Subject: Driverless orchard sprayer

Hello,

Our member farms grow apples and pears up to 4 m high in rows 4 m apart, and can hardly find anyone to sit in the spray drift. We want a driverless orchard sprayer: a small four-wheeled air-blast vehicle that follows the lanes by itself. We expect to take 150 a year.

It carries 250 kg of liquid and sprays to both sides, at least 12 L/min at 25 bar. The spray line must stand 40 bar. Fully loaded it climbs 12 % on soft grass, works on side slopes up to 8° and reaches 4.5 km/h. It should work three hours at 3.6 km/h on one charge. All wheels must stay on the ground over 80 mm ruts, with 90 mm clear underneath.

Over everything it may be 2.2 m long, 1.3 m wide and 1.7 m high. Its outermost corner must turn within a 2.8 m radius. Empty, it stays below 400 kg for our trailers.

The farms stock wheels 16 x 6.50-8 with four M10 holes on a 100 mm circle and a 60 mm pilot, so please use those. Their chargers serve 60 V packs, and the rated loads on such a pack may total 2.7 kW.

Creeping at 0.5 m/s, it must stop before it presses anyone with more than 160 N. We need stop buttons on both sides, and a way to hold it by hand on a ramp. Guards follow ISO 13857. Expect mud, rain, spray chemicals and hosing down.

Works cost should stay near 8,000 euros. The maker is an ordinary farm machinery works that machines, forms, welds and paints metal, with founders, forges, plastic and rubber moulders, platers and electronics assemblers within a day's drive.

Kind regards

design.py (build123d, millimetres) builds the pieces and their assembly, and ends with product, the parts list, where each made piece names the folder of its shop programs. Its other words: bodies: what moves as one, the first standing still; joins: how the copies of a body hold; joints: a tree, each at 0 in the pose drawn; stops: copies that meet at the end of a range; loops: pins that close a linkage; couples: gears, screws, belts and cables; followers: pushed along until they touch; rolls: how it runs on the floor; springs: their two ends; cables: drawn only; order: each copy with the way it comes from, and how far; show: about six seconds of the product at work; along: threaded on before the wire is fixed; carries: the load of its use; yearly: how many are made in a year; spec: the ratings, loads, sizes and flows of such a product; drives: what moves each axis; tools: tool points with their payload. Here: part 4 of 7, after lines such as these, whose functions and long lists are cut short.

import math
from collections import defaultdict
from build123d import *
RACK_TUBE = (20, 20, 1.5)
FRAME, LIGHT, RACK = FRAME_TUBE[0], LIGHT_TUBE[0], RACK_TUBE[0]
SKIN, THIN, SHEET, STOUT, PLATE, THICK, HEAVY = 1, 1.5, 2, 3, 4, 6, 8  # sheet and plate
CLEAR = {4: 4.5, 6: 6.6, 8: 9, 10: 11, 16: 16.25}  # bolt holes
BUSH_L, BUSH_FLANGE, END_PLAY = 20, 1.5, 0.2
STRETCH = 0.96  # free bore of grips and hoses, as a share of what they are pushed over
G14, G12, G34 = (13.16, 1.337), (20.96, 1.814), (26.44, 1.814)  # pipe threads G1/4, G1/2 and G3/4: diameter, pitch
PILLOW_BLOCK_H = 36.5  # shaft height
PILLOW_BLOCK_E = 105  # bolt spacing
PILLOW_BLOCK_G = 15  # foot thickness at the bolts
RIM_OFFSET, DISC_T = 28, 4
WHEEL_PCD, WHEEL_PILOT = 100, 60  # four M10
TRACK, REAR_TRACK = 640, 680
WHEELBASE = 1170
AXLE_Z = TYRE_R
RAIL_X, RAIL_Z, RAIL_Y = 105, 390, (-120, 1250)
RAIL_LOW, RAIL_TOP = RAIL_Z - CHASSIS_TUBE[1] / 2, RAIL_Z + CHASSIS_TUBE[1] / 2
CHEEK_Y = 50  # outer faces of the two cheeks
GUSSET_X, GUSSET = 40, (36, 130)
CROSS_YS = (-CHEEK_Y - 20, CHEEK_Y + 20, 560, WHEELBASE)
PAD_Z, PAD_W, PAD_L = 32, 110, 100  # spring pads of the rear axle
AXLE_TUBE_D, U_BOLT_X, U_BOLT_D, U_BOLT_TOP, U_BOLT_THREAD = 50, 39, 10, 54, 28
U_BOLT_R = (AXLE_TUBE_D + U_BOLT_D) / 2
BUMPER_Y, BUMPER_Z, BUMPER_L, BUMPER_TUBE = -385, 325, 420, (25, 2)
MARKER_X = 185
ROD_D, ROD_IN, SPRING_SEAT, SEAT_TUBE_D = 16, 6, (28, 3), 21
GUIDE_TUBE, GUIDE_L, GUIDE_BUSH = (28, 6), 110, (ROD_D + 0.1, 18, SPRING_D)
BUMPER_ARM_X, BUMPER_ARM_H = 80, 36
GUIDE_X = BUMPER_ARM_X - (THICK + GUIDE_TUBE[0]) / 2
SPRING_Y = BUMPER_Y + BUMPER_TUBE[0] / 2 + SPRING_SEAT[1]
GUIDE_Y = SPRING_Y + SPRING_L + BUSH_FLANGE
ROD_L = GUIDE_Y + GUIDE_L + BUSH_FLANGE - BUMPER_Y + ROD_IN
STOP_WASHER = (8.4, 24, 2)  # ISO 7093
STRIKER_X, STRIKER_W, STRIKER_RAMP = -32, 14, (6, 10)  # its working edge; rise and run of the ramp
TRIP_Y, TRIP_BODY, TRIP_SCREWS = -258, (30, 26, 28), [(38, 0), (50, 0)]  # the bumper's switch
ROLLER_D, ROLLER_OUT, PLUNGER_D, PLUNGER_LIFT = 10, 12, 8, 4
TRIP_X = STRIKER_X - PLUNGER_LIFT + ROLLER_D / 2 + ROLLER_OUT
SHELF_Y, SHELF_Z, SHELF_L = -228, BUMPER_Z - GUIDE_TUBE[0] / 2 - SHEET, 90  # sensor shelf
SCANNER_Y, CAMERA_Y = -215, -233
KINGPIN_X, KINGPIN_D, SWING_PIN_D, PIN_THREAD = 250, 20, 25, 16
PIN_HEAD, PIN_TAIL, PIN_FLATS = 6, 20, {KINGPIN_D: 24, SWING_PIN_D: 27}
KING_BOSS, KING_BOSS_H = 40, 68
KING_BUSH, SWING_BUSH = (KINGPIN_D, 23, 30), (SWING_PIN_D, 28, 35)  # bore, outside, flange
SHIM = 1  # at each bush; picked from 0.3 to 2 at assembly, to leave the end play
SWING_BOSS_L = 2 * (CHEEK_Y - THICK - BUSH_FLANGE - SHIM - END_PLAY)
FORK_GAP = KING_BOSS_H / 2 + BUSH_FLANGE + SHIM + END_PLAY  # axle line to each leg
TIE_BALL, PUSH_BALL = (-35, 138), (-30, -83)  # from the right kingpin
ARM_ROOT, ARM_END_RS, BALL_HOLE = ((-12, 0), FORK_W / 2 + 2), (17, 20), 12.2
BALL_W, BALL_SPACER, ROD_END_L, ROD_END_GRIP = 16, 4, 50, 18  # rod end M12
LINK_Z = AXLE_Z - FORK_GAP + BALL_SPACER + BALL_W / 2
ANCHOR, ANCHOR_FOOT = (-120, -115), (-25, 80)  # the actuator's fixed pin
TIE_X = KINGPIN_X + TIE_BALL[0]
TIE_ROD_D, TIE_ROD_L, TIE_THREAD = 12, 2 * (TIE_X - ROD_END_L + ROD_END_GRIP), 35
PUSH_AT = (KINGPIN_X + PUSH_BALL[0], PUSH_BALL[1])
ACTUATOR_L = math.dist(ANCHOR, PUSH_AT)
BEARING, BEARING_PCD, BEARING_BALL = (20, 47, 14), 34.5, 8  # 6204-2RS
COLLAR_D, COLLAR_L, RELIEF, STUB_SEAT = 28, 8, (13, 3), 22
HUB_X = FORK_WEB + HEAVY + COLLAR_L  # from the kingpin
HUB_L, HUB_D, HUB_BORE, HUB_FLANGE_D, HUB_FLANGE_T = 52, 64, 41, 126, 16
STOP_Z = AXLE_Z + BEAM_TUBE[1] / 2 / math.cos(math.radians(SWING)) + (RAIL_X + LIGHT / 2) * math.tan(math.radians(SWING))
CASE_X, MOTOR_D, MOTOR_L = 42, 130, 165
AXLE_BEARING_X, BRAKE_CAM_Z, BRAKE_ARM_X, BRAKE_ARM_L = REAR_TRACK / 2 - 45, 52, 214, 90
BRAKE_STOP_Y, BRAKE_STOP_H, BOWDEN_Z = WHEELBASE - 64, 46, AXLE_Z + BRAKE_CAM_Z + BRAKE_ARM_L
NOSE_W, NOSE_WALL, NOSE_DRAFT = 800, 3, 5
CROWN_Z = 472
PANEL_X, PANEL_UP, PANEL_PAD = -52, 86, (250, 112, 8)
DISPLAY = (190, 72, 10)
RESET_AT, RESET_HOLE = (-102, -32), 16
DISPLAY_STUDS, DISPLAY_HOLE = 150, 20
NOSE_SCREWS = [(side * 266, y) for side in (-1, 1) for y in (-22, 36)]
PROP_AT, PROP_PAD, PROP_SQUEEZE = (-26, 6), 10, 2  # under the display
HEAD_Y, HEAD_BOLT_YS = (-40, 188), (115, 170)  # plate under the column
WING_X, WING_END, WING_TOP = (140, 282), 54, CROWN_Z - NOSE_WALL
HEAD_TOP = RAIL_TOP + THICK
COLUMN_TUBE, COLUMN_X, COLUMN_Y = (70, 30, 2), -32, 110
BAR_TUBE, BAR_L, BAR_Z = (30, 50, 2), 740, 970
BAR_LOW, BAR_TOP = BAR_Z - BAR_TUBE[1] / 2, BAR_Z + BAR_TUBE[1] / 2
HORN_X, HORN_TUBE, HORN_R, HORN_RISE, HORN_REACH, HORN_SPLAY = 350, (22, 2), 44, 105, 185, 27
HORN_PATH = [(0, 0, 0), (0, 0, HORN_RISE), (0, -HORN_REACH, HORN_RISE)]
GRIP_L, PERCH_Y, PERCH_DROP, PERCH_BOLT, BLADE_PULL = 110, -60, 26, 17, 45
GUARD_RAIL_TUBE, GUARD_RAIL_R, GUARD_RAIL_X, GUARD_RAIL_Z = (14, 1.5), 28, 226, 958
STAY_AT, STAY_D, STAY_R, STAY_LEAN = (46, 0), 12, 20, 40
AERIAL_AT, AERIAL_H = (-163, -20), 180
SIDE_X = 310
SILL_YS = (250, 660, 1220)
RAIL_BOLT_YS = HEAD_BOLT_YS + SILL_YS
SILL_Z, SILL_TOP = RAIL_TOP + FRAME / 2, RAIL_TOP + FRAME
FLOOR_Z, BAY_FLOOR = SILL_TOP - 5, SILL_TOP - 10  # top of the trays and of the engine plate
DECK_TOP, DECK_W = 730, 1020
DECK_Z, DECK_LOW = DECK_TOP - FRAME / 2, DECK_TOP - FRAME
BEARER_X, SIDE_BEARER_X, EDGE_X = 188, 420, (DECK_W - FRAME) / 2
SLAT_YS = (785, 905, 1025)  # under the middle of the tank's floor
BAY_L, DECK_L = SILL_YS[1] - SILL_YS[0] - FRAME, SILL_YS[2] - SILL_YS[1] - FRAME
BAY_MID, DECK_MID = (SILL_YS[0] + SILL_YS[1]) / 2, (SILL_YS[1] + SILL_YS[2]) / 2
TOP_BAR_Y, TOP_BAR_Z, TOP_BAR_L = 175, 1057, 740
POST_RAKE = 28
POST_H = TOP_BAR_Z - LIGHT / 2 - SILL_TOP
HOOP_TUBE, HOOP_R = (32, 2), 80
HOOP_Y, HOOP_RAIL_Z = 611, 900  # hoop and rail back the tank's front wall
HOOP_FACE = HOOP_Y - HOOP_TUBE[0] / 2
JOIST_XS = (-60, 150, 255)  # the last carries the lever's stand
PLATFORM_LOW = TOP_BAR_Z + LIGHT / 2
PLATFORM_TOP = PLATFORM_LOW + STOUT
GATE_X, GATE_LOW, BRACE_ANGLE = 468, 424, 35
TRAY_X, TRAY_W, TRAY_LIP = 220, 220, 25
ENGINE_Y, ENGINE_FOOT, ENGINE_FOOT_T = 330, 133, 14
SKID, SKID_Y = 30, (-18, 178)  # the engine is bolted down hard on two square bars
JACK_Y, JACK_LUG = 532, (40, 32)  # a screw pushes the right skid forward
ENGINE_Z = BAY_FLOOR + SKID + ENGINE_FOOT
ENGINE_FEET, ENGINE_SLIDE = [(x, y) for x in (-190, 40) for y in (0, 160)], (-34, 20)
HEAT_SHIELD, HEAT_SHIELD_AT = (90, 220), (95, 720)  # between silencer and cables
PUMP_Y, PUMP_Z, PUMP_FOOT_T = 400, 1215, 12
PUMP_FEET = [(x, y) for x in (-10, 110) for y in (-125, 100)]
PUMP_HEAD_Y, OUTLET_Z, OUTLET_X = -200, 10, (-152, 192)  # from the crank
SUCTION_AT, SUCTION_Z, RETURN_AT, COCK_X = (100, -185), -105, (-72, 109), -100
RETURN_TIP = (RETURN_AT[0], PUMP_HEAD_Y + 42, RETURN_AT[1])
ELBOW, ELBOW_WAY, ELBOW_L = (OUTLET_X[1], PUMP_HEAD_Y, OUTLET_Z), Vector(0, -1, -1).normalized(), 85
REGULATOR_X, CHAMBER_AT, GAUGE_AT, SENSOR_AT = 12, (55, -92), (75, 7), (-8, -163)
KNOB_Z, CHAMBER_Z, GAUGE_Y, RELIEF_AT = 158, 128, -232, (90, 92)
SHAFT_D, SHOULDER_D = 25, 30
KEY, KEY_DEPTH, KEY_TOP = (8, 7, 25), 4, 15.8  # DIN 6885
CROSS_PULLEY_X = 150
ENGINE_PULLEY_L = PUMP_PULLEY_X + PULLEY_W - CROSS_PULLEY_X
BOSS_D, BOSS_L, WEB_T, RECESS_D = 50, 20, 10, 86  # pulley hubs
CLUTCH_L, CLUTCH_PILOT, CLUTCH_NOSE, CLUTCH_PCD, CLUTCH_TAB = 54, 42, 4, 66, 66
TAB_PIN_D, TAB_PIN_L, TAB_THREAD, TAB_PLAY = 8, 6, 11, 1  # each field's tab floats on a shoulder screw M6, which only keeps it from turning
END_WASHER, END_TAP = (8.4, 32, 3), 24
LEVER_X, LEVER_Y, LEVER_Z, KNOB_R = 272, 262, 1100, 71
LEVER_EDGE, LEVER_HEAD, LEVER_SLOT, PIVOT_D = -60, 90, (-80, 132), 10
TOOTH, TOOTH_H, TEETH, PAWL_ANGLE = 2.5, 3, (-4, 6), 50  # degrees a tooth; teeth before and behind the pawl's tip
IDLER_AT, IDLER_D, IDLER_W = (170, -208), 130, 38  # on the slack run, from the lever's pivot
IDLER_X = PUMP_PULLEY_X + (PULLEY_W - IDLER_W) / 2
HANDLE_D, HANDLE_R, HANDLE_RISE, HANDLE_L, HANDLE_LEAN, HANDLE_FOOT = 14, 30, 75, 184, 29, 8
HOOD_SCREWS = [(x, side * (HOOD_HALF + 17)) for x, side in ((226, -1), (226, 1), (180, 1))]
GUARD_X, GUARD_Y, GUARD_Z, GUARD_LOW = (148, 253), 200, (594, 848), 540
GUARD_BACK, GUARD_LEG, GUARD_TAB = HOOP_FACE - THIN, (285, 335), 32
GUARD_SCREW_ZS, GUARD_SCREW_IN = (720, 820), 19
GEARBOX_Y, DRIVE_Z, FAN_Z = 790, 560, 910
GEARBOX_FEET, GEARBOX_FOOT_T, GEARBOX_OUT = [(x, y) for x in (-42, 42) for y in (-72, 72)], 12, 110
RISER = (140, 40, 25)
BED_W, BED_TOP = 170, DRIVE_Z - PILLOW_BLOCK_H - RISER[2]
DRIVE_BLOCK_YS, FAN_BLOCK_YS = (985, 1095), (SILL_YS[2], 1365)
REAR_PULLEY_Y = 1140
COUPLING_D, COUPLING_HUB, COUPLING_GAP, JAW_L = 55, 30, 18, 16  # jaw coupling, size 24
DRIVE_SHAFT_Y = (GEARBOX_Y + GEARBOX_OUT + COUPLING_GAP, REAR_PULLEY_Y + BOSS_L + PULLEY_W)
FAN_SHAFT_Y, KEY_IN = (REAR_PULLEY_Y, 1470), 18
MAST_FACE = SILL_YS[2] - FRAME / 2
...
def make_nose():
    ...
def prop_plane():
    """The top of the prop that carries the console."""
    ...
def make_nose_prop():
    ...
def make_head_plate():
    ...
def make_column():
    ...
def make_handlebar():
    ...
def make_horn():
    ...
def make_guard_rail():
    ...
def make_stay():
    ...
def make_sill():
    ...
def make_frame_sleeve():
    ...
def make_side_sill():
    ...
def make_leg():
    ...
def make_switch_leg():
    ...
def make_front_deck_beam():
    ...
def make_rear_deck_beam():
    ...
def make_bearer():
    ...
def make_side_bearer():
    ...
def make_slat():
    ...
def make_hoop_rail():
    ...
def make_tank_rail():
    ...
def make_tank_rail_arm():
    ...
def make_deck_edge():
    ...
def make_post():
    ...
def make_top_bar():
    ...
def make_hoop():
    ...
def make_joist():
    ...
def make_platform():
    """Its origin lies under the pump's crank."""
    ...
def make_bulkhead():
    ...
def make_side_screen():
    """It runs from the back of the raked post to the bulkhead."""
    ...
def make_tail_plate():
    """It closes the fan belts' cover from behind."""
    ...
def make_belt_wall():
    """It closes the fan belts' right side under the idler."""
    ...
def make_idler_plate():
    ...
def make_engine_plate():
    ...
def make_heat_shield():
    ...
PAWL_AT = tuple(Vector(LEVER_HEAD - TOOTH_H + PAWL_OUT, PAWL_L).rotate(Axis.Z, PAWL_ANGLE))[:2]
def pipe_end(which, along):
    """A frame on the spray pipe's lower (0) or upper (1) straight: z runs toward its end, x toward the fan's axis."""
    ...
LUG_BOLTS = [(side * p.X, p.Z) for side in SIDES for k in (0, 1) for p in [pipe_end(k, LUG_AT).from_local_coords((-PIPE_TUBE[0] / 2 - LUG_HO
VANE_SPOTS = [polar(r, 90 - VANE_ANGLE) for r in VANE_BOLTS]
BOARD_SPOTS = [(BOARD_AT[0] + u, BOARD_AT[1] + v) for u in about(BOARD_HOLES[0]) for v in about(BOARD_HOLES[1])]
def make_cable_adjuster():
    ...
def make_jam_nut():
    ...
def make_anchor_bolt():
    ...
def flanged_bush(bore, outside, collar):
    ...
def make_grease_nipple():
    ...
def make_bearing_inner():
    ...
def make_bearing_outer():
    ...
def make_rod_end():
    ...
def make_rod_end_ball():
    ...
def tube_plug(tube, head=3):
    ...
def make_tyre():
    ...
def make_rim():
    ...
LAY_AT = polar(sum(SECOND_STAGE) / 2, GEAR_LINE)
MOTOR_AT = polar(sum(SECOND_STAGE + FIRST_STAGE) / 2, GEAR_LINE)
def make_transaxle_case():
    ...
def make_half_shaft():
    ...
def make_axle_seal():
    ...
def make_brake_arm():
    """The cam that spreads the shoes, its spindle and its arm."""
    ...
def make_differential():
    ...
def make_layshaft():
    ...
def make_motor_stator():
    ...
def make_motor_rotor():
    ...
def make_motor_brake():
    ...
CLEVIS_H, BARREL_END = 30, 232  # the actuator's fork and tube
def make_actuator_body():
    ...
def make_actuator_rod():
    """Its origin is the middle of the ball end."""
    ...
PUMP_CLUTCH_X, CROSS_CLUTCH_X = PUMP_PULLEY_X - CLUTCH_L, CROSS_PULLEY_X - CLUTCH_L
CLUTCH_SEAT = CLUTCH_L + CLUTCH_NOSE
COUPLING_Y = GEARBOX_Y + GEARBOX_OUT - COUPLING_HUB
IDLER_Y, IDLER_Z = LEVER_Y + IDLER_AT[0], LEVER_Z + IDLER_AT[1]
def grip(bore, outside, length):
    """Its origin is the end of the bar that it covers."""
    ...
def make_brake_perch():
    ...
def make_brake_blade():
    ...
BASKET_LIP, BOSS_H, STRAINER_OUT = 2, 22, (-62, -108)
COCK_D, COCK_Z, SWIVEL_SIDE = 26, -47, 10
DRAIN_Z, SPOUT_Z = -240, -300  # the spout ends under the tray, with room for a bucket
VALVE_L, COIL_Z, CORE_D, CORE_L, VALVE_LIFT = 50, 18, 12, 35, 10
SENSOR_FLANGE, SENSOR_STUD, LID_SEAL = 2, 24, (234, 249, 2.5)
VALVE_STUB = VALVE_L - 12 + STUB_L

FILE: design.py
def make_nozzle_body():
    with BuildPart() as body:
        barrel(Z, G14[0], (-9, 0))
        extrude(hexagon(17), 8)
        barrel(Z, 14, (8, SWIVEL_UP))
        barrel(Y, 18, about(2 * SWIVEL_SIDE), (0, SWIVEL_UP))
        barrel(Y, 9, (0, 3 * SWIVEL_SIDE), (0, SWIVEL_UP))
        barrel(Y, 16, (3 * SWIVEL_SIDE - 2, 3 * SWIVEL_SIDE + 4), (0, SWIVEL_UP))  # friction nut
        block(about(26), (-SWIVEL_SIDE - 12, -SWIVEL_SIDE), about(4, SWIVEL_UP))  # shut-off tap
        holes(Z, NOZZLE_BORE, (-9, SWIVEL_UP))
        holes(Y, 4, (-4, 2 * SWIVEL_SIDE + 2), (0, SWIVEL_UP))
        holes(Z, 3, (SWIVEL_UP, SWIVEL_UP + 6), (0, 2 * SWIVEL_SIDE - 1))
    return body.part


def make_nozzle_head():
    with BuildPart() as head:
        barrel(Y, 18, about(2 * SWIVEL_SIDE - 2))
        barrel(Z, 13, (0, 22))
        extrude(hexagon(17, Plane.XY.offset(18)), 12)
        barrel(Z, 12, (30, 38))
        holes(Y, 9.06, about(2 * SWIVEL_SIDE))
        holes(Z, 4, (0, 35))
        holes(Z, TIP_D, (35, 38))
    return head.part


def rounded(path, radius=math.inf):
    """Place and direction at both ends of each straight of a path whose corners are rounded, as widely as they allow."""
    path = [Vector(p) for p in path]
    sides = [b - a for a, b in zip(path, path[1:])]
    ways = [side.normalized() for side in sides]
    turns = [0, *(math.tan(math.radians(a.get_angle(b) / 2)) for a, b in zip(ways, ways[1:])), 0]
    room = [(side.length - 2) / (a + b) for side, a, b in zip(sides, turns, turns[1:])]
    cuts = [0, *(min(radius, a, b) * turn for a, b, turn in zip(room, room[1:], turns[1:])), 0]
    return [end for k, way in enumerate(ways) for end in ((path[k] + way * cuts[k], way), (path[k + 1] - way * cuts[k + 1], way))]


def hose_line(path):
    """From the tip of one tail to the tip of another, and on over both tails."""
    places, ways = (list(column) for column in zip(*rounded(path)))
    places[0] -= ways[0] * (TAIL_L - 2)
    places[-1] += ways[-1] * (TAIL_L - 2)
    with BuildLine() as line:
        for k in range(len(places) - 1):
            if k % 2:
                TangentArc(places[k], places[k + 1], tangent=ways[k])
            else:
                Line(places[k], places[k + 1])
    return line.wire()


def hose(size, path):
    line = hose_line(path)
    with BuildPart() as tube:
        sweep(ring(size[0], STRETCH * size[1], Plane(origin=line @ 0, z_dir=line % 0)), line)
    return tube.part


def leaving(tip, way, length):
    return [Vector(tip), Vector(tip) + way * length]


def reaching(tip, way, length):
    return leaving(tip, way, length)[::-1]


PUMP = Pos(0, PUMP_Y, PUMP_Z)
PIPES = [Pos(0, PIPE_Y, FAN_Z) * Rot(0, 0, turn) for turn in (180, 0)]
VALVE_TAILS = [Plane(pipe * Location(pipe_end(0, PIPE_ENDS[0] + VALVE_STUB + UNION_L))) for pipe in PIPES]
INLET = Vector(INLET_AT[0], TANK_Y - TANK_L / 2, INLET_AT[1])
JET_TAILS = [Vector(*JET_AT, HOSE_Z) + Y * s * (JET_STUB + UNION_L) for s in SIDES]


def under_deck(k, y):
    """From y along a side bearer, and up into the section valve."""
    x, tail = SIDES[k] * HOSE_X, VALVE_TAILS[k]
    return [(x, y, HOSE_Z), (x, PIPE_Y, HOSE_Z), (SIDES[k] * 310, PIPE_Y, 478), *reaching(tail.origin, tail.z_dir, 110)]


HOSES = {  # size, path
    "Suction hose": (BIG_HOSE, [*leaving((SUMP_AT[0], SUMP_AT[1] + STRAINER_OUT[0], DECK_TOP - BOSS_H + STRAINER_OUT[1]), -Y, 90), (274, 225, 710), (268, 206, 446),
                                (112, 204, 446), (108, 200, 860), *reaching(PUMP.position + (*SUCTION_AT, SUCTION_Z), -Z, 120)]),
    "Return hose": (BIG_HOSE, [*leaving(PUMP.position + RETURN_TIP, Y, 35), (-70, 370, 1415), *reaching(INLET - Y * (6 + TAIL_L), -Y, 70)]),
    "Agitator hose": (BIG_HOSE, [*leaving(INLET + Y * (TANK_WALL + 2 + TAIL_L), Y, 75), (-70, 738, 765), (-70, 850, 765)]),
    "Left pressure hose": (SMALL_HOSE, [*leaving(PUMP.position + (OUTLET_X[0], PUMP_HEAD_Y, OUTLET_Z), -X, 70), (-335, 410, 1110), (-344, 470, 650),
                                        *reaching(JET_TAILS[0], -Y, 70)]),
    "Right pressure hose": (SMALL_HOSE, [*leaving(PUMP.position + ELBOW + ELBOW_WAY * ELBOW_L, ELBOW_WAY, 105), (208, 64, 930), (342, 270, 610), (346, 440, 510),
                                         (356, 740, 510), *under_deck(1, 810)]),
    "Link hose": (SMALL_HOSE, [*leaving(JET_TAILS[1], Y, 28), *under_deck(0, 904)])}


# ================================================================ electric units
EAR_T, SPINDLE = 3, (8, 10)


def module(size):
    """A cased unit with two screw ears."""
    length, width, height = size
    with BuildPart() as unit:
        with BuildSketch():
            RectangleRounded(length, width, 4)
        extrude(amount=height)
        block(about(length + 4 * EAR - 2), about(14), (0, EAR_T))
        holes(Z, CLEAR[4], (0, EAR_T), *ears(size))
    return unit.part


def make_traction_controller():
    with BuildPart() as unit:
        add(module(CONTROLLER))
        with Locations((0, 0, CONTROLLER[2])):
            with GridLocations(0, 10, 1, 7):
                Box(CONTROLLER[0], 5, 16, mode=Mode.SUBTRACT)
    return unit.part


def make_scanner():
    with BuildPart() as unit:
        add(module(SCANNER))
        barrel(Z, 48, (SCANNER[2], SCANNER[2] + 28))
    return unit.part


def make_stereo_camera():
    with BuildPart() as unit:
        add(module(CAMERA))
        barrel(Y, 14, (0, CAMERA[1] / 2 + 3), *[(x, CAMERA[2] / 2) for x in about(56)])
    return unit.part


def make_stop_mushroom():
    with BuildPart() as button:
        revolve(half_section([(0, 0), (12, 0), (12, 14), (20, 14), (20, 30, 10), (0, 30)]), Axis.Z)
    return button.part


def rotary_switch(size):
    with BuildPart() as switch:
        add(module(size))
        holes(Z, SPINDLE[0] + 0.1, (size[2] - SPINDLE[1], size[2]))
    return switch.part


def make_main_switch_knob():
    with BuildPart() as knob:
        barrel(Z, SPINDLE[0], (-SPINDLE[1], 0))
        barrel(Z, 28, (0, 4))
        block(about(34), about(8), (2, 14), 2)
    return knob.part


def battery(size):
    with BuildPart() as case:
        Box(*size, align=ON_BASE)
        fillet(case.edges().filter_by_position(Axis.Z, 1, size[2]), 5)
        block((40, 76), about(40), (size[2], size[2] + 16), 2)  # socket
    return case.part


def make_battery_pad():
    with BuildPart() as pad:
        Box(*CLAMP_PAD, align=ON_BASE)
    return pad.part


def make_battery_buffer():
    """Its sticky back lies at y = 0."""
    with BuildPart() as buffer:
        Box(*BUFFER, align=(Align.CENTER, Align.MIN, Align.MIN))
    return buffer.part


def make_cable_entry():
    length, width = ENTRY_SLOT
    with BuildPart() as strip:
        block(about(length + 8), about(width + 8), (-4, 0))
        with BuildSketch():
            RectangleRounded(length, width, 4)
        extrude(amount=THIN)
        block(about(length + 1.2), about(width + 1.2), (THIN, THIN + 2))
        for k, d in enumerate(ENTRY_HOLES):
            holes(Z, d, (-4, THIN + 2), ((k - len(ENTRY_HOLES) // 2) * ENTRY_PITCH, 0))
    return strip.part


def make_display():
    width, height, depth = DISPLAY
    (left, right), (low, top) = about(width), about(height)
    with BuildPart() as display:
        extrude(outline([(left, top), (left, -4), (left + 24, low), (right - 6, low), (right, top)], 10), depth)
        block(about(width - 64), about(height - 20), (depth - 1, depth), mode=Mode.SUBTRACT)
        barrel(Z, 12, (depth, depth + 2), (left + 16, 20), (right - 16, 14), (right - 18, -14))
        with Locations(seat((left + 14, -2, depth - 3), (-0.6, 0.2, 0.75))):
            Cylinder(7, 96, align=ON_BASE)  # stub aerial
        barrel(Z, 6, (-14, 0), *[(x, 0) for x in about(DISPLAY_STUDS)])
        barrel(Z, 16, (-16, 0))
    return display.part


def make_reset_switch():
    with BuildPart() as switch:
        barrel(Z, RESET_HOLE, (-26, 0))
        barrel(Z, RESET_HOLE + 4, (0, 4))
        block(about(3), about(16), (3, 22), 1)  # key
    return switch.part


def make_reset_nut():
    with BuildPart() as nut:
        extrude(hexagon(19), 3)
        holes(Z, RESET_HOLE, (0, 3))
    return nut.part


def make_charge_inlet():
    with BuildPart() as inlet:
        add(module(CHARGE_INLET))
        barrel(Z, 38, (CHARGE_INLET[2], CHARGE_INLET[2] + 8))  # cap
    return inlet.part


def make_isolator_knob():
    with BuildPart() as knob:
        barrel(Z, SPINDLE[0], (-SPINDLE[1], 0))
        barrel(Z, 46, (0, 5))
        block(about(52), about(12), (2, 20), 3)
    return knob.part


def make_bumper_switch():
    """Its origin lies on the shelf, under the face that the plunger leaves."""
    length, width, height = TRIP_BODY
    with BuildPart() as switch:
        block((0, length), about(width), (0, height), 2)
        block((length - 4, TRIP_SCREWS[-1][0] + EAR), about(14), (0, EAR_T))
        holes(Z, CLEAR[4], (0, EAR_T), *TRIP_SCREWS)
        holes(X, PLUNGER_D + 0.1, (0, 16 + PLUNGER_LIFT + 2), (0, BUMPER_Z - SHELF_Z - SHEET))
    return switch.part


def make_switch_plunger():
    """Its origin is the middle of the roller."""
    with BuildPart() as plunger:
        barrel(Z, ROLLER_D, about(PLUNGER_D + 1))
        barrel(X, PLUNGER_D, (0, ROLLER_OUT + 16))
    return plunger.part


def make_marker_post():
    with BuildPart() as post:
        barrel(Z, 8, (-BUMPER_TUBE[0] - 12, 0))
        barrel(Z, 14, (0, 44))
        barrel(Z, 26, (44, 94))
        fillet(post.edges().sort_by(Axis.Z)[-1], 4)
    return post.part


def make_aerial_base():
    with BuildPart() as base:
        barrel(Z, 8, (-16, 0))
        barrel(Z, 18, (0, AERIAL_H))
        barrel(Z, 30, (AERIAL_H - 56, AERIAL_H))
    return base.part


def make_aerial_whip():
    with BuildPart() as whip:
        bent([(0, 0, 0), (0, 0, 20), (24, 56, 356)], 40, 9)
        with Locations((24, 56, 362)):
            Sphere(11)
    return whip.part

def make_antenna():
    with BuildPart() as antenna:
        revolve(half_section([(0, -THICK), (4, -THICK), (4, 0), (14, 0), (14, 6), (38, 10), (38, 30, 16), (0, 30)]), Axis.Z)
    return antenna.part


def make_level_sensor():
    with BuildPart() as sensor:
        block(about(110, 14), about(36), (0, 22), 6)
        barrel(Z, 12, (-SENSOR_STUD, 0))
    return sensor.part


# ================================================================ places
def frame(at, x_dir, z_dir):
    return Location(Plane(origin=at, x_dir=x_dir, z_dir=z_dir))


def on_shaft(at, axis):
    """For a hub on a shaft whose key points up."""
    return frame(at, Z, axis)


def spots(place, points, z=0):
    return [place * Pos(u, v, z) for u, v in points]


def facing(y, way, points):
    """Places on a face across the fan's axis."""
    return [seat((x, y, FAN_Z + z), Y * way) for x, z in points]


def tube_ends(tube, length, y, z):
    return [(tube, frame((s * length / 2, y, z), Y, X * s)) for s in SIDES]


def seats(fittings):
    return [place for _, place in fittings]


def on_rods(y, way=1):
    return [seat((s * GUIDE_X, y, BUMPER_Z), Y * way) for s in SIDES]


FLIP = Rot(180, 0, 0)
BOTH = list(zip((1, 2), SIDES))
AXLE, REAR_AXLE = Pos(0, 0, AXLE_Z), Pos(0, WHEELBASE, AXLE_Z)
SWING_PIN = frame((0, CHEEK_Y - THICK - SWING_PIN_L, AXLE_Z), Z, Y)
KINGPINS = [Pos(s * KINGPIN_X, 0, AXLE_Z) for s in SIDES]
SWING_BUSHES = [seat((0, s * SWING_BOSS_L / 2, AXLE_Z), Y * s) for s in SIDES]
KING_BUSHES = [k * seat((0, 0, s * KING_BOSS_H / 2), Z * s) for k in KINGPINS for s in SIDES]
LOCK_STOPS = [Pos(s * x, y, AXLE_Z - FORK_GAP - HEAVY - STOUT) for x, y in [lock_stop_at()] for s in SIDES]
BUMPER, ROD_ENDS = Pos(0, BUMPER_Y, BUMPER_Z), on_rods(BUMPER_Y - ROD_IN + ROD_L)
GUIDE_BUSHES = on_rods(GUIDE_Y, -1) + on_rods(GUIDE_Y + GUIDE_L)
TRIP, PLUNGER = Pos(TRIP_X, TRIP_Y, SHELF_Z + SHEET), Pos(TRIP_X - ROLLER_OUT, TRIP_Y, BUMPER_Z)
MARKER = BUMPER * Pos(MARKER_X, 0, BUMPER_TUBE[0] / 2)
ADJUSTERS = [seat((s * BRAKE_ARM_X, BRAKE_STOP_Y - HEAVY / 2, BOWDEN_Z), -Y) for s in SIDES]
HUBS = [on_shaft((s * (KINGPIN_X + HUB_X), 0, AXLE_Z), X * s) for s in SIDES]
HUB_BEARINGS = [hub * Pos(0, 0, z) for hub in HUBS for z in (0, HUB_L - BEARING[2])]
WHEELS = [on_shaft((s * track / 2, y, AXLE_Z), X * s) for y, track in ((0, TRACK), (WHEELBASE, REAR_TRACK)) for s in SIDES]
HALF_SHAFTS = [on_shaft(REAR_AXLE.position, X * s) for s in SIDES]
BRAKE_CAMS = [shaft * Pos(BRAKE_CAM_Z, 0, 0) for shaft in HALF_SHAFTS]
LAYSHAFT, MOTOR = REAR_AXLE * Pos(0, *LAY_AT), REAR_AXLE * Pos(0, *MOTOR_AT)
U_BOLTS = [REAR_AXLE * Pos(s * RAIL_X + dx, 0, 0) for s in SIDES for dx in about(2 * U_BOLT_X)]
ACTUATOR = frame((*ANCHOR, LINK_Z), Vector(*PUSH_AT) - Vector(*ANCHOR), Z)
BALLS = [*(frame((s * TIE_X, TIE_BALL[1], LINK_Z), X * s, Z) for s in SIDES), ACTUATOR * Pos(ACTUATOR_L, 0, 0)]
HORNS = [Pos(s * HORN_X, COLUMN_Y, BAR_LOW + BAR_TUBE[2]) * Rot(0, 0, splay) for s, splay in zip(SIDES, (-HORN_SPLAY, 0))]
PERCHES = [horn * Pos(0, PERCH_Y, HORN_RISE) * Rot(0, roll, 0) for horn, roll in zip(HORNS, (14, -4))]
BLADE_PINS = [perch * Pos(0, 0, -PERCH_DROP) for perch in PERCHES]
PANEL = Location(panel_plane().offset(PANEL_PAD[2]))
RESET = PANEL * Pos(*RESET_AT, 0)
ENGINE, GEARBOX, LEVER = Pos(0, ENGINE_Y, ENGINE_Z), Pos(0, GEARBOX_Y, DRIVE_Z), Pos(LEVER_X, LEVER_Y, LEVER_Z)
SKIDS = [Pos(x, ENGINE_Y, BAY_FLOOR) for x, _ in ENGINE_FEET[::2]]
JACK = Pos(SKIDS[1].position.X, JACK_Y, BAY_FLOOR)
PAWL = LEVER * Pos(0, *PAWL_AT) * Rot(PAWL_ANGLE, 0, 0)
ENGINE_PULLEY = on_shaft((CROSS_PULLEY_X, ENGINE_Y, ENGINE_Z), X)
CLUTCHES = [on_shaft((PUMP_CLUTCH_X, PUMP_Y, PUMP_Z), X), on_shaft((CROSS_CLUTCH_X, GEARBOX_Y, DRIVE_Z), X)]
COUPLING_HUBS = [on_shaft((0, COUPLING_Y, DRIVE_Z), Y), on_shaft((0, DRIVE_SHAFT_Y[0] + COUPLING_HUB, DRIVE_Z), -Y)]
REAR_PULLEYS = [on_shaft((0, REAR_PULLEY_Y, z), Y) for z in (DRIVE_Z, FAN_Z)]
FAN_HUB = on_shaft((0, FAN_SHAFT_Y[1] - FAN_HUB_L, FAN_Z), Y)
SHAFT_ENDS = [ENGINE_PULLEY * Pos(0, 0, ENGINE_PULLEY_L), *(c * Pos(0, 0, CLUTCH_SEAT) for c in CLUTCHES), FAN_HUB * Pos(0, 0, FAN_HUB_L + FAN_HUB_FLOOR)]
KEYS = [frame(Vector(at) + Z * (SHAFT_D / 2 - KEY_DEPTH), along, Z) for at, along in [
    ((CROSS_PULLEY_X + ENGINE_PULLEY_L / 2, ENGINE_Y, ENGINE_Z), X), *[(c.position + X * CLUTCH_SEAT / 2, X) for c in CLUTCHES], ((0, COUPLING_Y + COUPLING_HUB / 2, DRIVE_Z), Y),
    *[((0, y - s * KEY_IN, z), Y) for span, z in ((DRIVE_SHAFT_Y, DRIVE_Z), (FAN_SHAFT_Y, FAN_Z)) for y, s in zip(span, SIDES)]]]
SET_SCREWS = [hub * seat((0, SHAFT_D / 2 + 12, z), Y) for hub, z in [
    *[(hub, COUPLING_HUB / 2) for hub in COUPLING_HUBS], *[(p, BOSS_L / 2) for p in REAR_PULLEYS]]]
BLOCKS = [Pos(0, y, z - PILLOW_BLOCK_H) for ys, z in ((DRIVE_BLOCK_YS, DRIVE_Z), (FAN_BLOCK_YS, FAN_Z)) for y in ys]
HANDLE = LEVER * Pos(HEAVY + HANDLE_D / 2, LEVER_EDGE + 2 + HANDLE_D / 2, HANDLE_FOOT)
IDLERS = [seat((IDLER_X, IDLER_Y, IDLER_Z), X), seat((FAN_IDLER_AT[0], MAST_FACE - STOUT - IDLER_W, FAN_IDLER_AT[1]), Y)]
GAUGE = PUMP * frame((GAUGE_AT[0], GAUGE_Y, GAUGE_AT[1]), X, -Y)
TANK, SUMP, JET = Pos(0, TANK_Y, DECK_TOP), Pos(*SUMP_AT, DECK_TOP), Pos(*JET_AT, DECK_TOP)
LEVEL = frame((TANK_R + SENSOR_FLANGE, *LEVEL_AT), Z, X)
P_CLIPS = [frame((s * HOSE_X, y, DECK_LOW), X * s, -Z) for s in SIDES for y in P_CLIP_YS]
NOZZLE_BOSSES = [Pos(0, PIPE_Y, FAN_Z) * Rot(0, s * (90 - angle), 0) * Pos(0, 0, PIPE_R + PIPE_TUBE[0] / 2) for s in SIDES for angle in NOZZLE_ANGLES]
SWIVELS = [boss * Pos(0, 2 * SWIVEL_SIDE - 1, NOZZLE_BOSS_L + SWIVEL_UP) for boss in NOZZLE_BOSSES]
LUG_PLANES = [Plane(pipe * Location(pipe_end(k, LUG_AT))) for pipe in PIPES for k in (0, 1)]
VALVES = [frame(tail.origin - tail.z_dir * (VALVE_STUB + UNION_L), Y, tail.z_dir) for tail in VALVE_TAILS]
CORES = [valve * Pos(VALVE_LIFT / 2, 0, COIL_Z) for valve in VALVES]
COCK, DRAIN = (SUMP * Pos(0, 0, z - BOSS_H) for z in (COCK_Z, DRAIN_Z))
CLIPS = {name: [seat(tip, Vector(tip) - Vector(corner)) * Pos(0, 0, TAIL_L / 2) for tip, corner in (path[:2], path[:-3:-1])] for name, (_, path) in HOSES.items()}
PRESSURE_HOSES = [name for name, (size, _) in HOSES.items() if size == SMALL_HOSE]
FERRULES = [end for name in PRESSURE_HOSES for end in CLIPS[name]]
UNIONS = [ferrule * Pos(0, 0, UNION_L - TAIL_L / 2) * FLIP for ferrule in FERRULES]
BOX = frame((CABINET_X, CABINET_Y, CABINET_Z), Y, X)
MODULE_PLACES = {name: BOX * Pos(*at, MOUNTING_FACE) for name, (_, at) in MODULES.items()}
CONTROLLER_PLACE = frame((*CONTROLLER_AT, FLOOR_Z), Y, Z)
SCANNER_PLACE, CAMERA_PLACE = Pos(0, SCANNER_Y, SHELF_Z + SHEET), Pos(0, CAMERA_Y, SHELF_Z) * FLIP
STOPS = [Pos(FRONT_STOP_X, TOP_BAR_Y, PLATFORM_LOW), *[Pos(s * REAR_STOP_X, SILL_YS[2], DECK_TOP) for s in SIDES]]
MAIN_SWITCH = frame((-GATE_X - LIGHT / 2, SILL_YS[0], SWITCH_Z), Z, -X)
ISOLATOR_PLACE, CHARGE_PLACE = (frame((-SIDE_X - FRAME / 2, SILL_YS[2], z), Z, -X) for z in (ISOLATOR_Z, CHARGE_INLET_Z))
BUFFERS = [Pos(-TRAY_X, y, FLOOR_Z) * Rot(0, 0, 90 * k) * Pos(0, -size[1 - k % 2] / 2 - BATTERY_PLAY, 0)
           for size, y in ((PACK, PACK_Y), (STARTER_BATTERY, STARTER_Y)) for k in range(4)]
MASTS = ("Mast-1", "Right mast-1")
RAIL_SLEEVES = [(f"Rail-{n}", Pos(s * RAIL_X, y, RAIL_LOW)) for n, s in BOTH for y in RAIL_BOLT_YS]  # each with its tube
FRAME_SLEEVES = [*[(f"Sill-{n}", Pos(s * RAIL_X, y, RAIL_TOP)) for n, y in enumerate(SILL_YS, 1) for s in SIDES],
                 *[(f"Deck edge-{n}", Pos(s * EDGE_X, y, DECK_LOW)) for n, s in BOTH for y in STRAP_YS],
                 *[(MASTS[k // 2], place) for k, place in enumerate(facing(BACK_Y - FRAME, 1, BACK_BOLTS))],
                 (MASTS[1], seat((MAST_X - FRAME / 2, SILL_YS[2], FAN_JACK_Z), X)),
                 *[("Fan beam-1", Pos(x, SILL_YS[2], BRACKET_LOW) * FLIP) for x in about(PILLOW_BLOCK_E)]]
PLUGS = {
    "Rail plug": [(f"Rail-{n}", frame((s * RAIL_X, y, RAIL_Z), X, Y * way)) for n, s in BOTH for y, way in zip(RAIL_Y, SIDES)],
    "Frame plug": [*[end for n, y in enumerate(SILL_YS, 1) for end in tube_ends(f"Sill-{n}", 2 * SIDE_X + FRAME, y, SILL_Z)],
                   *tube_ends("Front deck beam-1", DECK_W, SILL_YS[1], DECK_Z), *tube_ends("Rear deck beam-1", DECK_W, SILL_YS[2], DECK_Z),
                   *[(mast, Pos(s * MAST_X, SILL_YS[2], MAST_TOP)) for mast, s in zip(MASTS, SIDES)]],
    "Top bar plug": tube_ends("Top bar-1", TOP_BAR_L, TOP_BAR_Y, TOP_BAR_Z),
    "Handlebar plug": tube_ends("Handlebar-1", BAR_L, COLUMN_Y, BAR_Z),
    "Bumper plug": tube_ends("Bumper-1", BUMPER_L, BUMPER_Y, BUMPER_Z)}

# ================================================================ fastenings
FITTED = defaultdict(list)  # the places of each kind of bolt, nut and screw
WAY_IN = {}
PATCHED = set()  # the kinds of bolt that go into tapped holes


def fit(kind, places):
    """Books fasteners of one kind, and gives the names of their copies."""
    names = []
    for place in places:
        FITTED[kind].append(place)
        names.append(f"{kind}-{len(FITTED[kind])}")
        WAY_IN[names[-1]] = Plane(place).z_dir
    return names


def bolts(d, length, heads, grip=None):
    """Bolts into tapped holes or, given the grip, through to a nut."""
    names = fit(f"Bolt M{d}x{length}", heads)
    if grip:
        return names + nuts(d, behind(heads, grip))
    PATCHED.add(f"Bolt M{d}x{length}")
    return names


def behind(heads, grip):
    return [head * Pos(0, 0, -grip) * FLIP for head in heads]


def jack(length, tip):
    """A draw bolt whose tip pushes on a face."""
    return fit(f"Draw bolt M10x{length}", [tip * Pos(0, 0, length)])


def nuts(d, places):
    return fit(f"Nut M{d}", places)


def ear_screws(place, size):
    return fit("Tapping screw", spots(place, ears(size), EAR_T))


BLOCK_FEET = [spots(b, [(x, 0) for x in about(PILLOW_BLOCK_E)], PILLOW_BLOCK_G) for b in BLOCKS]
HOOD_HEADS = spots(Pos(0, PUMP_Y, PLATFORM_TOP), HOOD_SCREWS, THIN)
COVER_HEADS = [seat((s * (BRACKET_W / 2 + THIN), *COVER_SCREW), X * s) for s in SIDES]
POD_HEADS = [seat((x, MAST_FACE - STOUT - THIN, z), -Y) for x, z in POD_SCREWS]
LID_HEADS = spots(BOX, LID_SCREWS, RIM_FACE + LID_GAP + SHEET)
STRAP_BOLTS = [Pos(s * EDGE_X, y, DECK_TOP) for y in STRAP_YS for s in SIDES]
CLINCHED = {  # what is pressed into a sheet before it is welded in
    "Platform-1": fit("Clinch nut", behind(HOOD_HEADS, THIN + STOUT)),
    "Fan bracket-1": fit("Clinch nut", behind(COVER_HEADS, THIN + PLATE)),
    "Idler plate-1": fit("Clinch nut", behind(POD_HEADS, THIN + STOUT)),
    "Cabinet rim-1": fit("Clinch nut", behind(LID_HEADS, 2 * SHEET + LID_GAP)),
    "Mounting plate-1": fit("Standoff", spots(BOX, BOARD_SPOTS, MOUNTING_FACE - THIN))}
FIX = {
    "swing pin": nuts(16, [seat((0, CHEEK_Y, AXLE_Z), Y)]),
    "kingpins": [nuts(16, [k * Pos(0, 0, -FORK_GAP - HEAVY) * FLIP]) for k in KINGPINS],
    "hubs": [nuts(16, [hub * Pos(0, 0, HUB_L)]) for hub in HUBS],
    "balls": [fit("Cap screw", [ball * Pos(0, 0, BALL_W / 2)]) + nuts(12, [ball * Pos(0, 0, -BALL_W / 2 - BALL_SPACER - HEAVY) * FLIP]) for ball in BALLS],
    "anchor": nuts(8, [ACTUATOR * Pos(0, 0, -CLEVIS_H / 2 - END_PLAY) * FLIP]),
    "wheels": [bolts(10, 20, spots(wheel, circle_of(WHEEL_PCD / 2, 4), RIM_OFFSET + DISC_T)) for wheel in WHEELS],
    "u-bolts": nuts(10, [u * Pos(0, y, PAD_Z + HEAVY) for u in U_BOLTS for y in about(2 * U_BOLT_R)]),
    "adjusters": nuts(8, ADJUSTERS),
    "frame": bolts(10, 120, [Pos(s * RAIL_X, y, SILL_TOP) for y in SILL_YS for s in SIDES], SILL_TOP - RAIL_LOW),
    "handlebar": bolts(10, 80, [Pos(s * RAIL_X, y, HEAD_TOP) for y in HEAD_BOLT_YS for s in SIDES], HEAD_TOP - RAIL_LOW),
    "perches": bolts(6, 25, [perch * seat((16, 0, PERCH_BOLT), X) for perch in PERCHES]),
    "nose": bolts(6, 10, spots(Pos(), NOSE_SCREWS, CROWN_Z)),
    "display": nuts(6, [PANEL * Pos(x, 0, -NOSE_WALL) * FLIP for x in about(DISPLAY_STUDS)]),
    "aerial": nuts(8, [Pos(*AERIAL_AT, WING_TOP - THICK) * FLIP]),
    "marker": nuts(8, [MARKER * Pos(0, 0, -BUMPER_TUBE[0]) * FLIP]),
    "bumper": bolts(8, 20, [end * Pos(0, 0, STOP_WASHER[2]) for end in ROD_ENDS]),
    "engine": bolts(10, 60, behind(spots(Pos(0, ENGINE_Y, BAY_FLOOR), ENGINE_FEET), PLATE), PLATE + SKID + ENGINE_FOOT_T),
    "engine jack": jack(80, SKIDS[1] * seat((0, SKID_Y[1], SKID / 2), Y)) + nuts(10, [JACK * seat((0, HEAVY, SKID / 2), Y)]),
    "pump": bolts(8, 30, spots(Pos(0, PUMP_Y, PLATFORM_TOP), PUMP_FEET, PUMP_FOOT_T), PUMP_FOOT_T + STOUT),
    "gearbox": bolts(8, 30, spots(Pos(0, GEARBOX_Y, BED_TOP), GEARBOX_FEET, GEARBOX_FOOT_T), GEARBOX_FOOT_T + STOUT),
    "shaft ends": [bolts(8, 20, [end * Pos(0, 0, END_WASHER[2])]) for end in SHAFT_ENDS],
    "clutch tabs": [fit("Tab screw", [c * Pos(CLUTCH_TAB, 0, TAB_PIN_L)]) for c in CLUTCHES],
    "clutch pulleys": [bolts(6, 25, spots(c, circle_of(CLUTCH_PCD / 2, 4, 45), CLUTCH_L + WEB_T)) for c in CLUTCHES],
    "drive blocks": bolts(10, 60, BLOCK_FEET[0] + BLOCK_FEET[1], PILLOW_BLOCK_G + RISER[2] + STOUT),
    "fan blocks": bolts(10, 80, BLOCK_FEET[2], PILLOW_BLOCK_G + PLATE + FRAME) + bolts(10, 40, BLOCK_FEET[3], PILLOW_BLOCK_G + PLATE),
    "idler": bolts(10, 110, [seat((IDLER_X, IDLER_Y, IDLER_Z), -X)], LEVER_X + HEAVY - IDLER_X),
    "fan idler": bolts(10, 65, [IDLERS[1] * FLIP]),
    "fan jack": jack(200, seat((FAN_IDLER_AT[0] + SLIDER[0] - SLIDER_HOLE_AT, SILL_YS[2], FAN_JACK_Z), X))
    + nuts(10, [seat((MAST_X + s * FRAME / 2, SILL_YS[2], FAN_JACK_Z), X * s) for s in SIDES[::-1]]),
    "idler cover": bolts(6, 10, POD_HEADS),
    "hood": bolts(6, 10, HOOD_HEADS),
    "guard": bolts(6, 16, [seat((GUARD_X[1] + GUARD_SCREW_IN, GUARD_BACK - THIN, z), -Y) for z in GUARD_SCREW_ZS], 2 * THIN)
    + bolts(6, 16, [Pos(GUARD_X[1] - GUARD_SCREW_IN, sum(GUARD_LEG) / 2, BAY_FLOOR + THIN)], THIN + PLATE),
    "back plate": bolts(10, 60, facing(BACK_Y + STOUT, 1, BACK_BOLTS), STOUT + FRAME),
    "vane": bolts(6, 16, facing(BACK_Y - SHEET, -1, VANE_SPOTS), SHEET + STOUT),
    "pipes": bolts(6, 16, facing(BACK_Y + STOUT + SHEET, 1, LUG_BOLTS), SHEET + STOUT),
    "duct": bolts(8, 140, facing(BACK_Y, -1, circle_of(SPACER_R, SPACERS)), STOUT + OUTLET_W + SHEET),
    "grille": bolts(6, 16, facing(DUCT_Y + DUCT_L + 2 * SHEET + STOUT, 1, circle_of(GRILLE_R, GRILLE_BOLTS, 45)), SHEET + STOUT),
    "strap locks": nuts(10, STRAP_BOLTS),
    "straps": fit("Draw bolt M10x120", [bolt * Pos(0, 0, STRAP_LOW + STRAP_LUG) for bolt in STRAP_BOLTS]) + nuts(10, behind(STRAP_BOLTS, FRAME)),
    "batteries": bolts(8, 210, [Pos(-TRAY_X, DECK_MID + s * CLAMP_BOLT_Y, CLAMP_Z + CLAMP_BAR[1]) for s in SIDES], CLAMP_Z + CLAMP_BAR[1] - FLOOR_Z + SHEET),
    "cabinet": bolts(6, 16, [Pos(CABINET_X + CABINET_BOLT_UP, CABINET_Y + u, FLOOR_Z + THIN) for u in CABINET_BOLTS], THIN + SHEET),
    "lid": bolts(6, 12, LID_HEADS),
    "modules": [screw for name, (size, _) in MODULES.items() for screw in ear_screws(MODULE_PLACES[name], size)],
    "cover": bolts(6, 10, COVER_HEADS),
    "shield": bolts(6, 16, spots(Pos(SHIELD_X, 0, FLOOR_Z), SHIELD_SCREWS, THIN), THIN + SHEET),
    "p-clips": fit("Tapping screw", [clip * Pos(P_CLIP_SCREW, 0, P_CLIP_LEGS) for clip in P_CLIPS]),
    "board": fit("Board screw", spots(BOX, BOARD_SPOTS, BOARD_LOW + BOARD[2])),
    "controller": ear_screws(CONTROLLER_PLACE, CONTROLLER),
    "sensors": ear_screws(SCANNER_PLACE, SCANNER) + ear_screws(CAMERA_PLACE, CAMERA),
    "stops": [name for stop in STOPS for name in ear_screws(stop, STOP_BOX)],
    "switches": ear_screws(MAIN_SWITCH, SWITCH_BOX) + ear_screws(ISOLATOR_PLACE, ISOLATOR) + ear_screws(CHARGE_PLACE, CHARGE_INLET),
    "trip": fit("Tapping screw", spots(TRIP, TRIP_SCREWS, EAR_T)),
}


def copies(piece, places):
    return [place * piece for place in places]


if __name__ == "__main__":
    assembly = Compound(children=[
        *copies(make_rail(), [Pos(s * RAIL_X, RAIL_Y[0], RAIL_Z) for s in SIDES]),  # Rail
        *copies(make_rail_sleeve(), seats(RAIL_SLEEVES)),  # Rail sleeve
        *copies(make_cross_member(), [Pos(0, y, RAIL_Z) for y in CROSS_YS]),  # Cross member
        frame((CABLE_DUCT_X, CABLE_DUCT_Y[0], RAIL_LOW - FRAME / 2), X, Y) * make_cable_duct(),  # Cable duct-1
        Pos(0, -CHEEK_Y, AXLE_Z) * make_front_cheek(),  # Front cheek-1
        Pos(0, CHEEK_Y - THICK, AXLE_Z) * make_rear_cheek(),  # Rear cheek-1
        *copies(make_cheek_gusset(), [Pos(s * GUSSET_X, CHEEK_Y, RAIL_LOW) for s in SIDES]),  # Cheek gusset
        *copies(make_brake_stop(), [frame((s * RAIL_X, BRAKE_STOP_Y, RAIL_LOW), X * s, Z) for s in SIDES]),  # Brake stop
        *copies(make_cable_adjuster(), ADJUSTERS),  # Cable adjuster
        *copies(make_swing_stop(), [Pos(s * RAIL_X, 0, STOP_Z) for s in SIDES]),  # Swing stop
        *copies(make_pedestal(), [REAR_AXLE * Pos(s * RAIL_X, 0, PAD_Z + HEAVY) for s in SIDES]),  # Pedestal
        *copies(make_axle_pad(), [REAR_AXLE * Pos(s * RAIL_X, 0, PAD_Z) for s in SIDES]),  # Axle pad
        *copies(make_bumper_arm(), [Pos(s * BUMPER_ARM_X, GUIDE_Y, BUMPER_Z) for s in SIDES]),  # Bumper arm
        *copies(make_bumper_guide(), on_rods(GUIDE_Y)),  # Bumper guide
        *copies(flanged_bush(*GUIDE_BUSH), GUIDE_BUSHES),  # Guide bush
        BUMPER * make_bumper(),  # Bumper-1
        *copies(make_bumper_rod(), on_rods(BUMPER_Y - ROD_IN)),  # Bumper rod
        *copies(make_spring_seat(), on_rods(SPRING_Y)),  # Spring seat
        *copies(make_bumper_spring(), on_rods(SPRING_Y)),  # Bumper spring
        *copies(sleeve(*STOP_WASHER), ROD_ENDS),  # Stop washer
        BUMPER * Pos(STRIKER_X, BUMPER_TUBE[0] / 2, 0) * make_striker(),  # Striker-1
        MARKER * make_marker_post(),  # Marker post-1
        Pos(0, SHELF_Y, SHELF_Z) * make_sensor_shelf(),  # Sensor shelf-1
        AXLE * make_swing_beam(),  # Swing beam-1
        seat((0, -SWING_BOSS_L / 2, AXLE_Z), Y) * make_swing_boss(),  # Swing boss-1
        *copies(make_kingpin_boss(), KINGPINS),  # Kingpin boss
        Pos(*ANCHOR, LINK_Z - HEAVY / 2) * make_anchor_plate(),  # Anchor plate-1
        *copies(make_lock_stop(), LOCK_STOPS),  # Lock stop
        *copies(flanged_bush(*SWING_BUSH), SWING_BUSHES),  # Swing bush
        *copies(flanged_bush(*KING_BUSH), KING_BUSHES),  # Kingpin bush
        *copies(sleeve(SWING_PIN_D + 0.1, 35, SHIM), [bush * Pos(0, 0, BUSH_FLANGE) for bush in SWING_BUSHES]),  # Swing shim
        *copies(sleeve(KINGPIN_D + 0.1, 28, SHIM), [bush * Pos(0, 0, BUSH_FLANGE) for bush in KING_BUSHES]),  # Kingpin shim
        *copies(make_grease_nipple(), [*(k * seat((0, -KING_BOSS / 2, 0), -Y) for k in KINGPINS), SWING_PIN * Pos(0, 0, -PIN_HEAD) * FLIP]),  # Grease nipple
        SWING_PIN * make_swing_pin(),  # Swing pin-1
        KINGPINS[0] * make_left_knuckle(),  # Left knuckle-1
        KINGPINS[1] * make_right_knuckle(),  # Right knuckle-1
        *copies(make_kingpin(), [k * Pos(0, 0, KINGPIN_L - FORK_GAP) * FLIP for k in KINGPINS]),  # Kingpin
        *copies(make_stub_axle(), [hub * Pos(0, 0, -COLLAR_L) for hub in HUBS]),  # Stub axle
        *copies(make_hub(), HUBS),  # Hub
        *copies(make_bearing_inner(), HUB_BEARINGS),  # Hub bearing inner
        *copies(make_bearing_outer(), HUB_BEARINGS),  # Hub bearing outer
        *copies(make_bearing_spacer(), [hub * Pos(0, 0, BEARING[2]) for hub in HUBS]),  # Bearing spacer

        seat((-TIE_ROD_L / 2, TIE_BALL[1], LINK_Z), X) * make_tie_rod(),  # Tie rod-1
        *copies(make_jam_nut(), [ball * seat((-ROD_END_L, 0, 0), -X) for ball in BALLS[:2]]),  # Jam nut
        *copies(make_rod_end(), BALLS),  # Rod end
        *copies(make_rod_end_ball(), BALLS),  # Rod end ball
        *copies(sleeve(BALL_HOLE, 17, BALL_SPACER), [ball * Pos(0, 0, -BALL_W / 2 - BALL_SPACER) for ball in BALLS]),  # Ball spacer
        ACTUATOR * make_actuator_body(),  # Actuator body-1
        BALLS[2] * make_actuator_rod(),  # Actuator rod-1
        ACTUATOR * Pos(0, 0, CLEVIS_H / 2) * make_anchor_bolt(),  # Anchor bolt-1
        *copies(make_tyre(), WHEELS),  # Tyre
        *copies(make_rim(), WHEELS),  # Rim
        REAR_AXLE * make_transaxle_case(),  # Transaxle case-1
        *copies(make_half_shaft(), HALF_SHAFTS),  # Half shaft
        *copies(sleeve(25.06, 52, 15), [h * Pos(0, 0, AXLE_BEARING_X) for h in HALF_SHAFTS]),  # Axle bearing
        *copies(make_axle_seal(), [h * Pos(0, 0, AXLE_BEARING_X + 15) for h in HALF_SHAFTS]),  # Axle seal
        *copies(make_brake_arm(), BRAKE_CAMS),  # Brake arm
        REAR_AXLE * make_differential(),  # Differential-1
        LAYSHAFT * make_layshaft(),  # Layshaft-1
        MOTOR * Pos(CASE_X, 0, 0) * make_motor_stator(),  # Motor stator-1
        MOTOR * make_motor_rotor(),  # Motor rotor-1
        *copies(sleeve(15.06, 35, 11), [MOTOR * seat((CASE_X + x, 0, 0), X) for x in (0, MOTOR_L - 17)]),  # Motor bearing
        MOTOR * Pos(-CASE_X, 0, 0) * make_motor_brake(),  # Motor brake-1
        *copies(make_u_bolt(), U_BOLTS),  # U-bolt
        Pos(0, 0, 0) * make_nose(),  # Nose-1
        PANEL * make_display(),  # Display-1
        RESET * make_reset_switch(),  # Reset switch-1
        RESET * Pos(0, 0, -NOSE_WALL) * FLIP * make_reset_nut(),  # Reset nut-1
        Location(prop_plane()) * make_nose_prop(),  # Nose prop-1
        Location(prop_plane()) * tube_plug(RACK_TUBE, PROP_PAD),  # Prop pad-1
        Pos(0, 0, RAIL_TOP) * make_head_plate(),  # Head plate-1
        Pos(COLUMN_X, COLUMN_Y, HEAD_TOP) * make_column(),  # Column-1
        Pos(0, COLUMN_Y, BAR_Z) * make_handlebar(),  # Handlebar-1
        *copies(make_horn(), HORNS),  # Horn
        Pos(0, COLUMN_Y - BAR_TUBE[0] / 2, GUARD_RAIL_Z) * make_guard_rail(),  # Guard rail-1
        Pos(*STAY_AT, HEAD_TOP) * make_stay(),  # Stay-1
        *copies(grip(HORN_TUBE[0], 34, GRIP_L), [horn * seat(HORN_PATH[-1], -Y) for horn in HORNS]),  # Hand grip
        *copies(make_brake_perch(), PERCHES),  # Brake perch
        *copies(make_brake_blade(), BLADE_PINS),  # Brake lever
        Pos(*AERIAL_AT, WING_TOP) * make_aerial_base(),  # Aerial base-1
        Pos(*AERIAL_AT, WING_TOP + AERIAL_H) * make_aerial_whip(),  # Aerial whip-1
        TRIP * make_bumper_switch(),  # Bumper switch-1
        PLUNGER * make_switch_plunger(),  # Switch plunger-1
        SCANNER_PLACE * make_scanner(),  # Scanner-1
        CAMERA_PLACE * make_stereo_camera(),  # Stereo camera-1
        *copies(make_sill(), [Pos(0, y, SILL_Z) for y in SILL_YS]),  # Sill
        *copies(make_frame_sleeve(), seats(FRAME_SLEEVES)),  # Frame sleeve
        *copies(make_side_sill(), [frame((s * SIDE_X, BAY_MID - BAY_L / 2, SILL_Z), X, Y) for s in SIDES]),  # Side sill
        *copies(make_leg(), spots(Pos(), [(-SIDE_X, SILL_YS[1]), (SIDE_X, SILL_YS[1]), (SIDE_X, SILL_YS[2])], SILL_TOP)),  # Leg
        Pos(-SIDE_X, SILL_YS[2], SILL_TOP) * make_switch_leg(),  # Switch leg-1
        Pos(0, SILL_YS[1], DECK_Z) * make_front_deck_beam(),  # Front deck beam-1
        Pos(0, SILL_YS[2], DECK_Z) * make_rear_deck_beam(),  # Rear deck beam-1
        *copies(make_bearer(), [Pos(s * BEARER_X, DECK_MID, DECK_Z) for s in SIDES]),  # Bearer
        *copies(make_side_bearer(), [Pos(s * SIDE_BEARER_X, DECK_MID, DECK_Z) for s in SIDES]),  # Side bearer
        *copies(make_slat(), [frame((FRAME / 2 - BEARER_X, y, DECK_TOP - RACK / 2), Y, X) for y in SLAT_YS]),  # Slat
        *copies(make_tank_rail(), [frame((-MAST_X - RACK / 2, TANK_BACK + RACK / 2, z), Y, X) for z in TANK_RAIL_ZS]),  # Tank rail
        *copies(make_tank_rail_arm(), [frame((s * MAST_X, TANK_BACK + RACK, z), X, Y) for z in TANK_RAIL_ZS for s in SIDES]),  # Tank rail arm
        *copies(make_deck_edge(), [Pos(s * EDGE_X, DECK_MID, DECK_Z) for s in SIDES]),  # Deck edge
        *copies(make_post(), [Pos(s * SIDE_X, TOP_BAR_Y, SILL_TOP + POST_H) * Rot(POST_RAKE, 0, 0) for s in SIDES]),  # Post
        Pos(0, TOP_BAR_Y, TOP_BAR_Z) * make_top_bar(),  # Top bar-1
        Pos(0, HOOP_Y, SILL_TOP) * make_hoop(),  # Hoop-1
        frame((HOOP_TUBE[0] / 2 - SIDE_X, HOOP_Y + (HOOP_TUBE[0] - RACK) / 2, HOOP_RAIL_Z), Y, X) * make_hoop_rail(),  # Hoop rail-1
        *copies(make_joist(), [frame((x, TOP_BAR_Y + LIGHT / 2, TOP_BAR_Z), X, Y) for x in JOIST_XS]),  # Joist
        Pos(0, PUMP_Y, PLATFORM_LOW) * make_platform(),  # Platform-1
        Pos(0, HOOP_FACE, 0) * make_bulkhead(),  # Bulkhead-1
        Pos(SIDE_X, 0, 0) * make_side_screen(),  # Side screen-1
        Pos(HEAT_SHIELD_AT[0], GUARD_BACK, HEAT_SHIELD_AT[1]) * make_heat_shield(),  # Heat shield-1
        Pos(0, SILL_YS[2], BED_TOP) * make_tail_plate(),  # Tail plate-1
        Pos(0, MAST_FACE, 0) * make_idler_plate(),  # Idler plate-1
        Pos(0, MAST_FACE, 0) * make_belt_wall(),  # Belt wall-1
        Pos(0, BAY_MID, BAY_FLOOR - PLATE) * make_engine_plate(),  # Engine plate-1
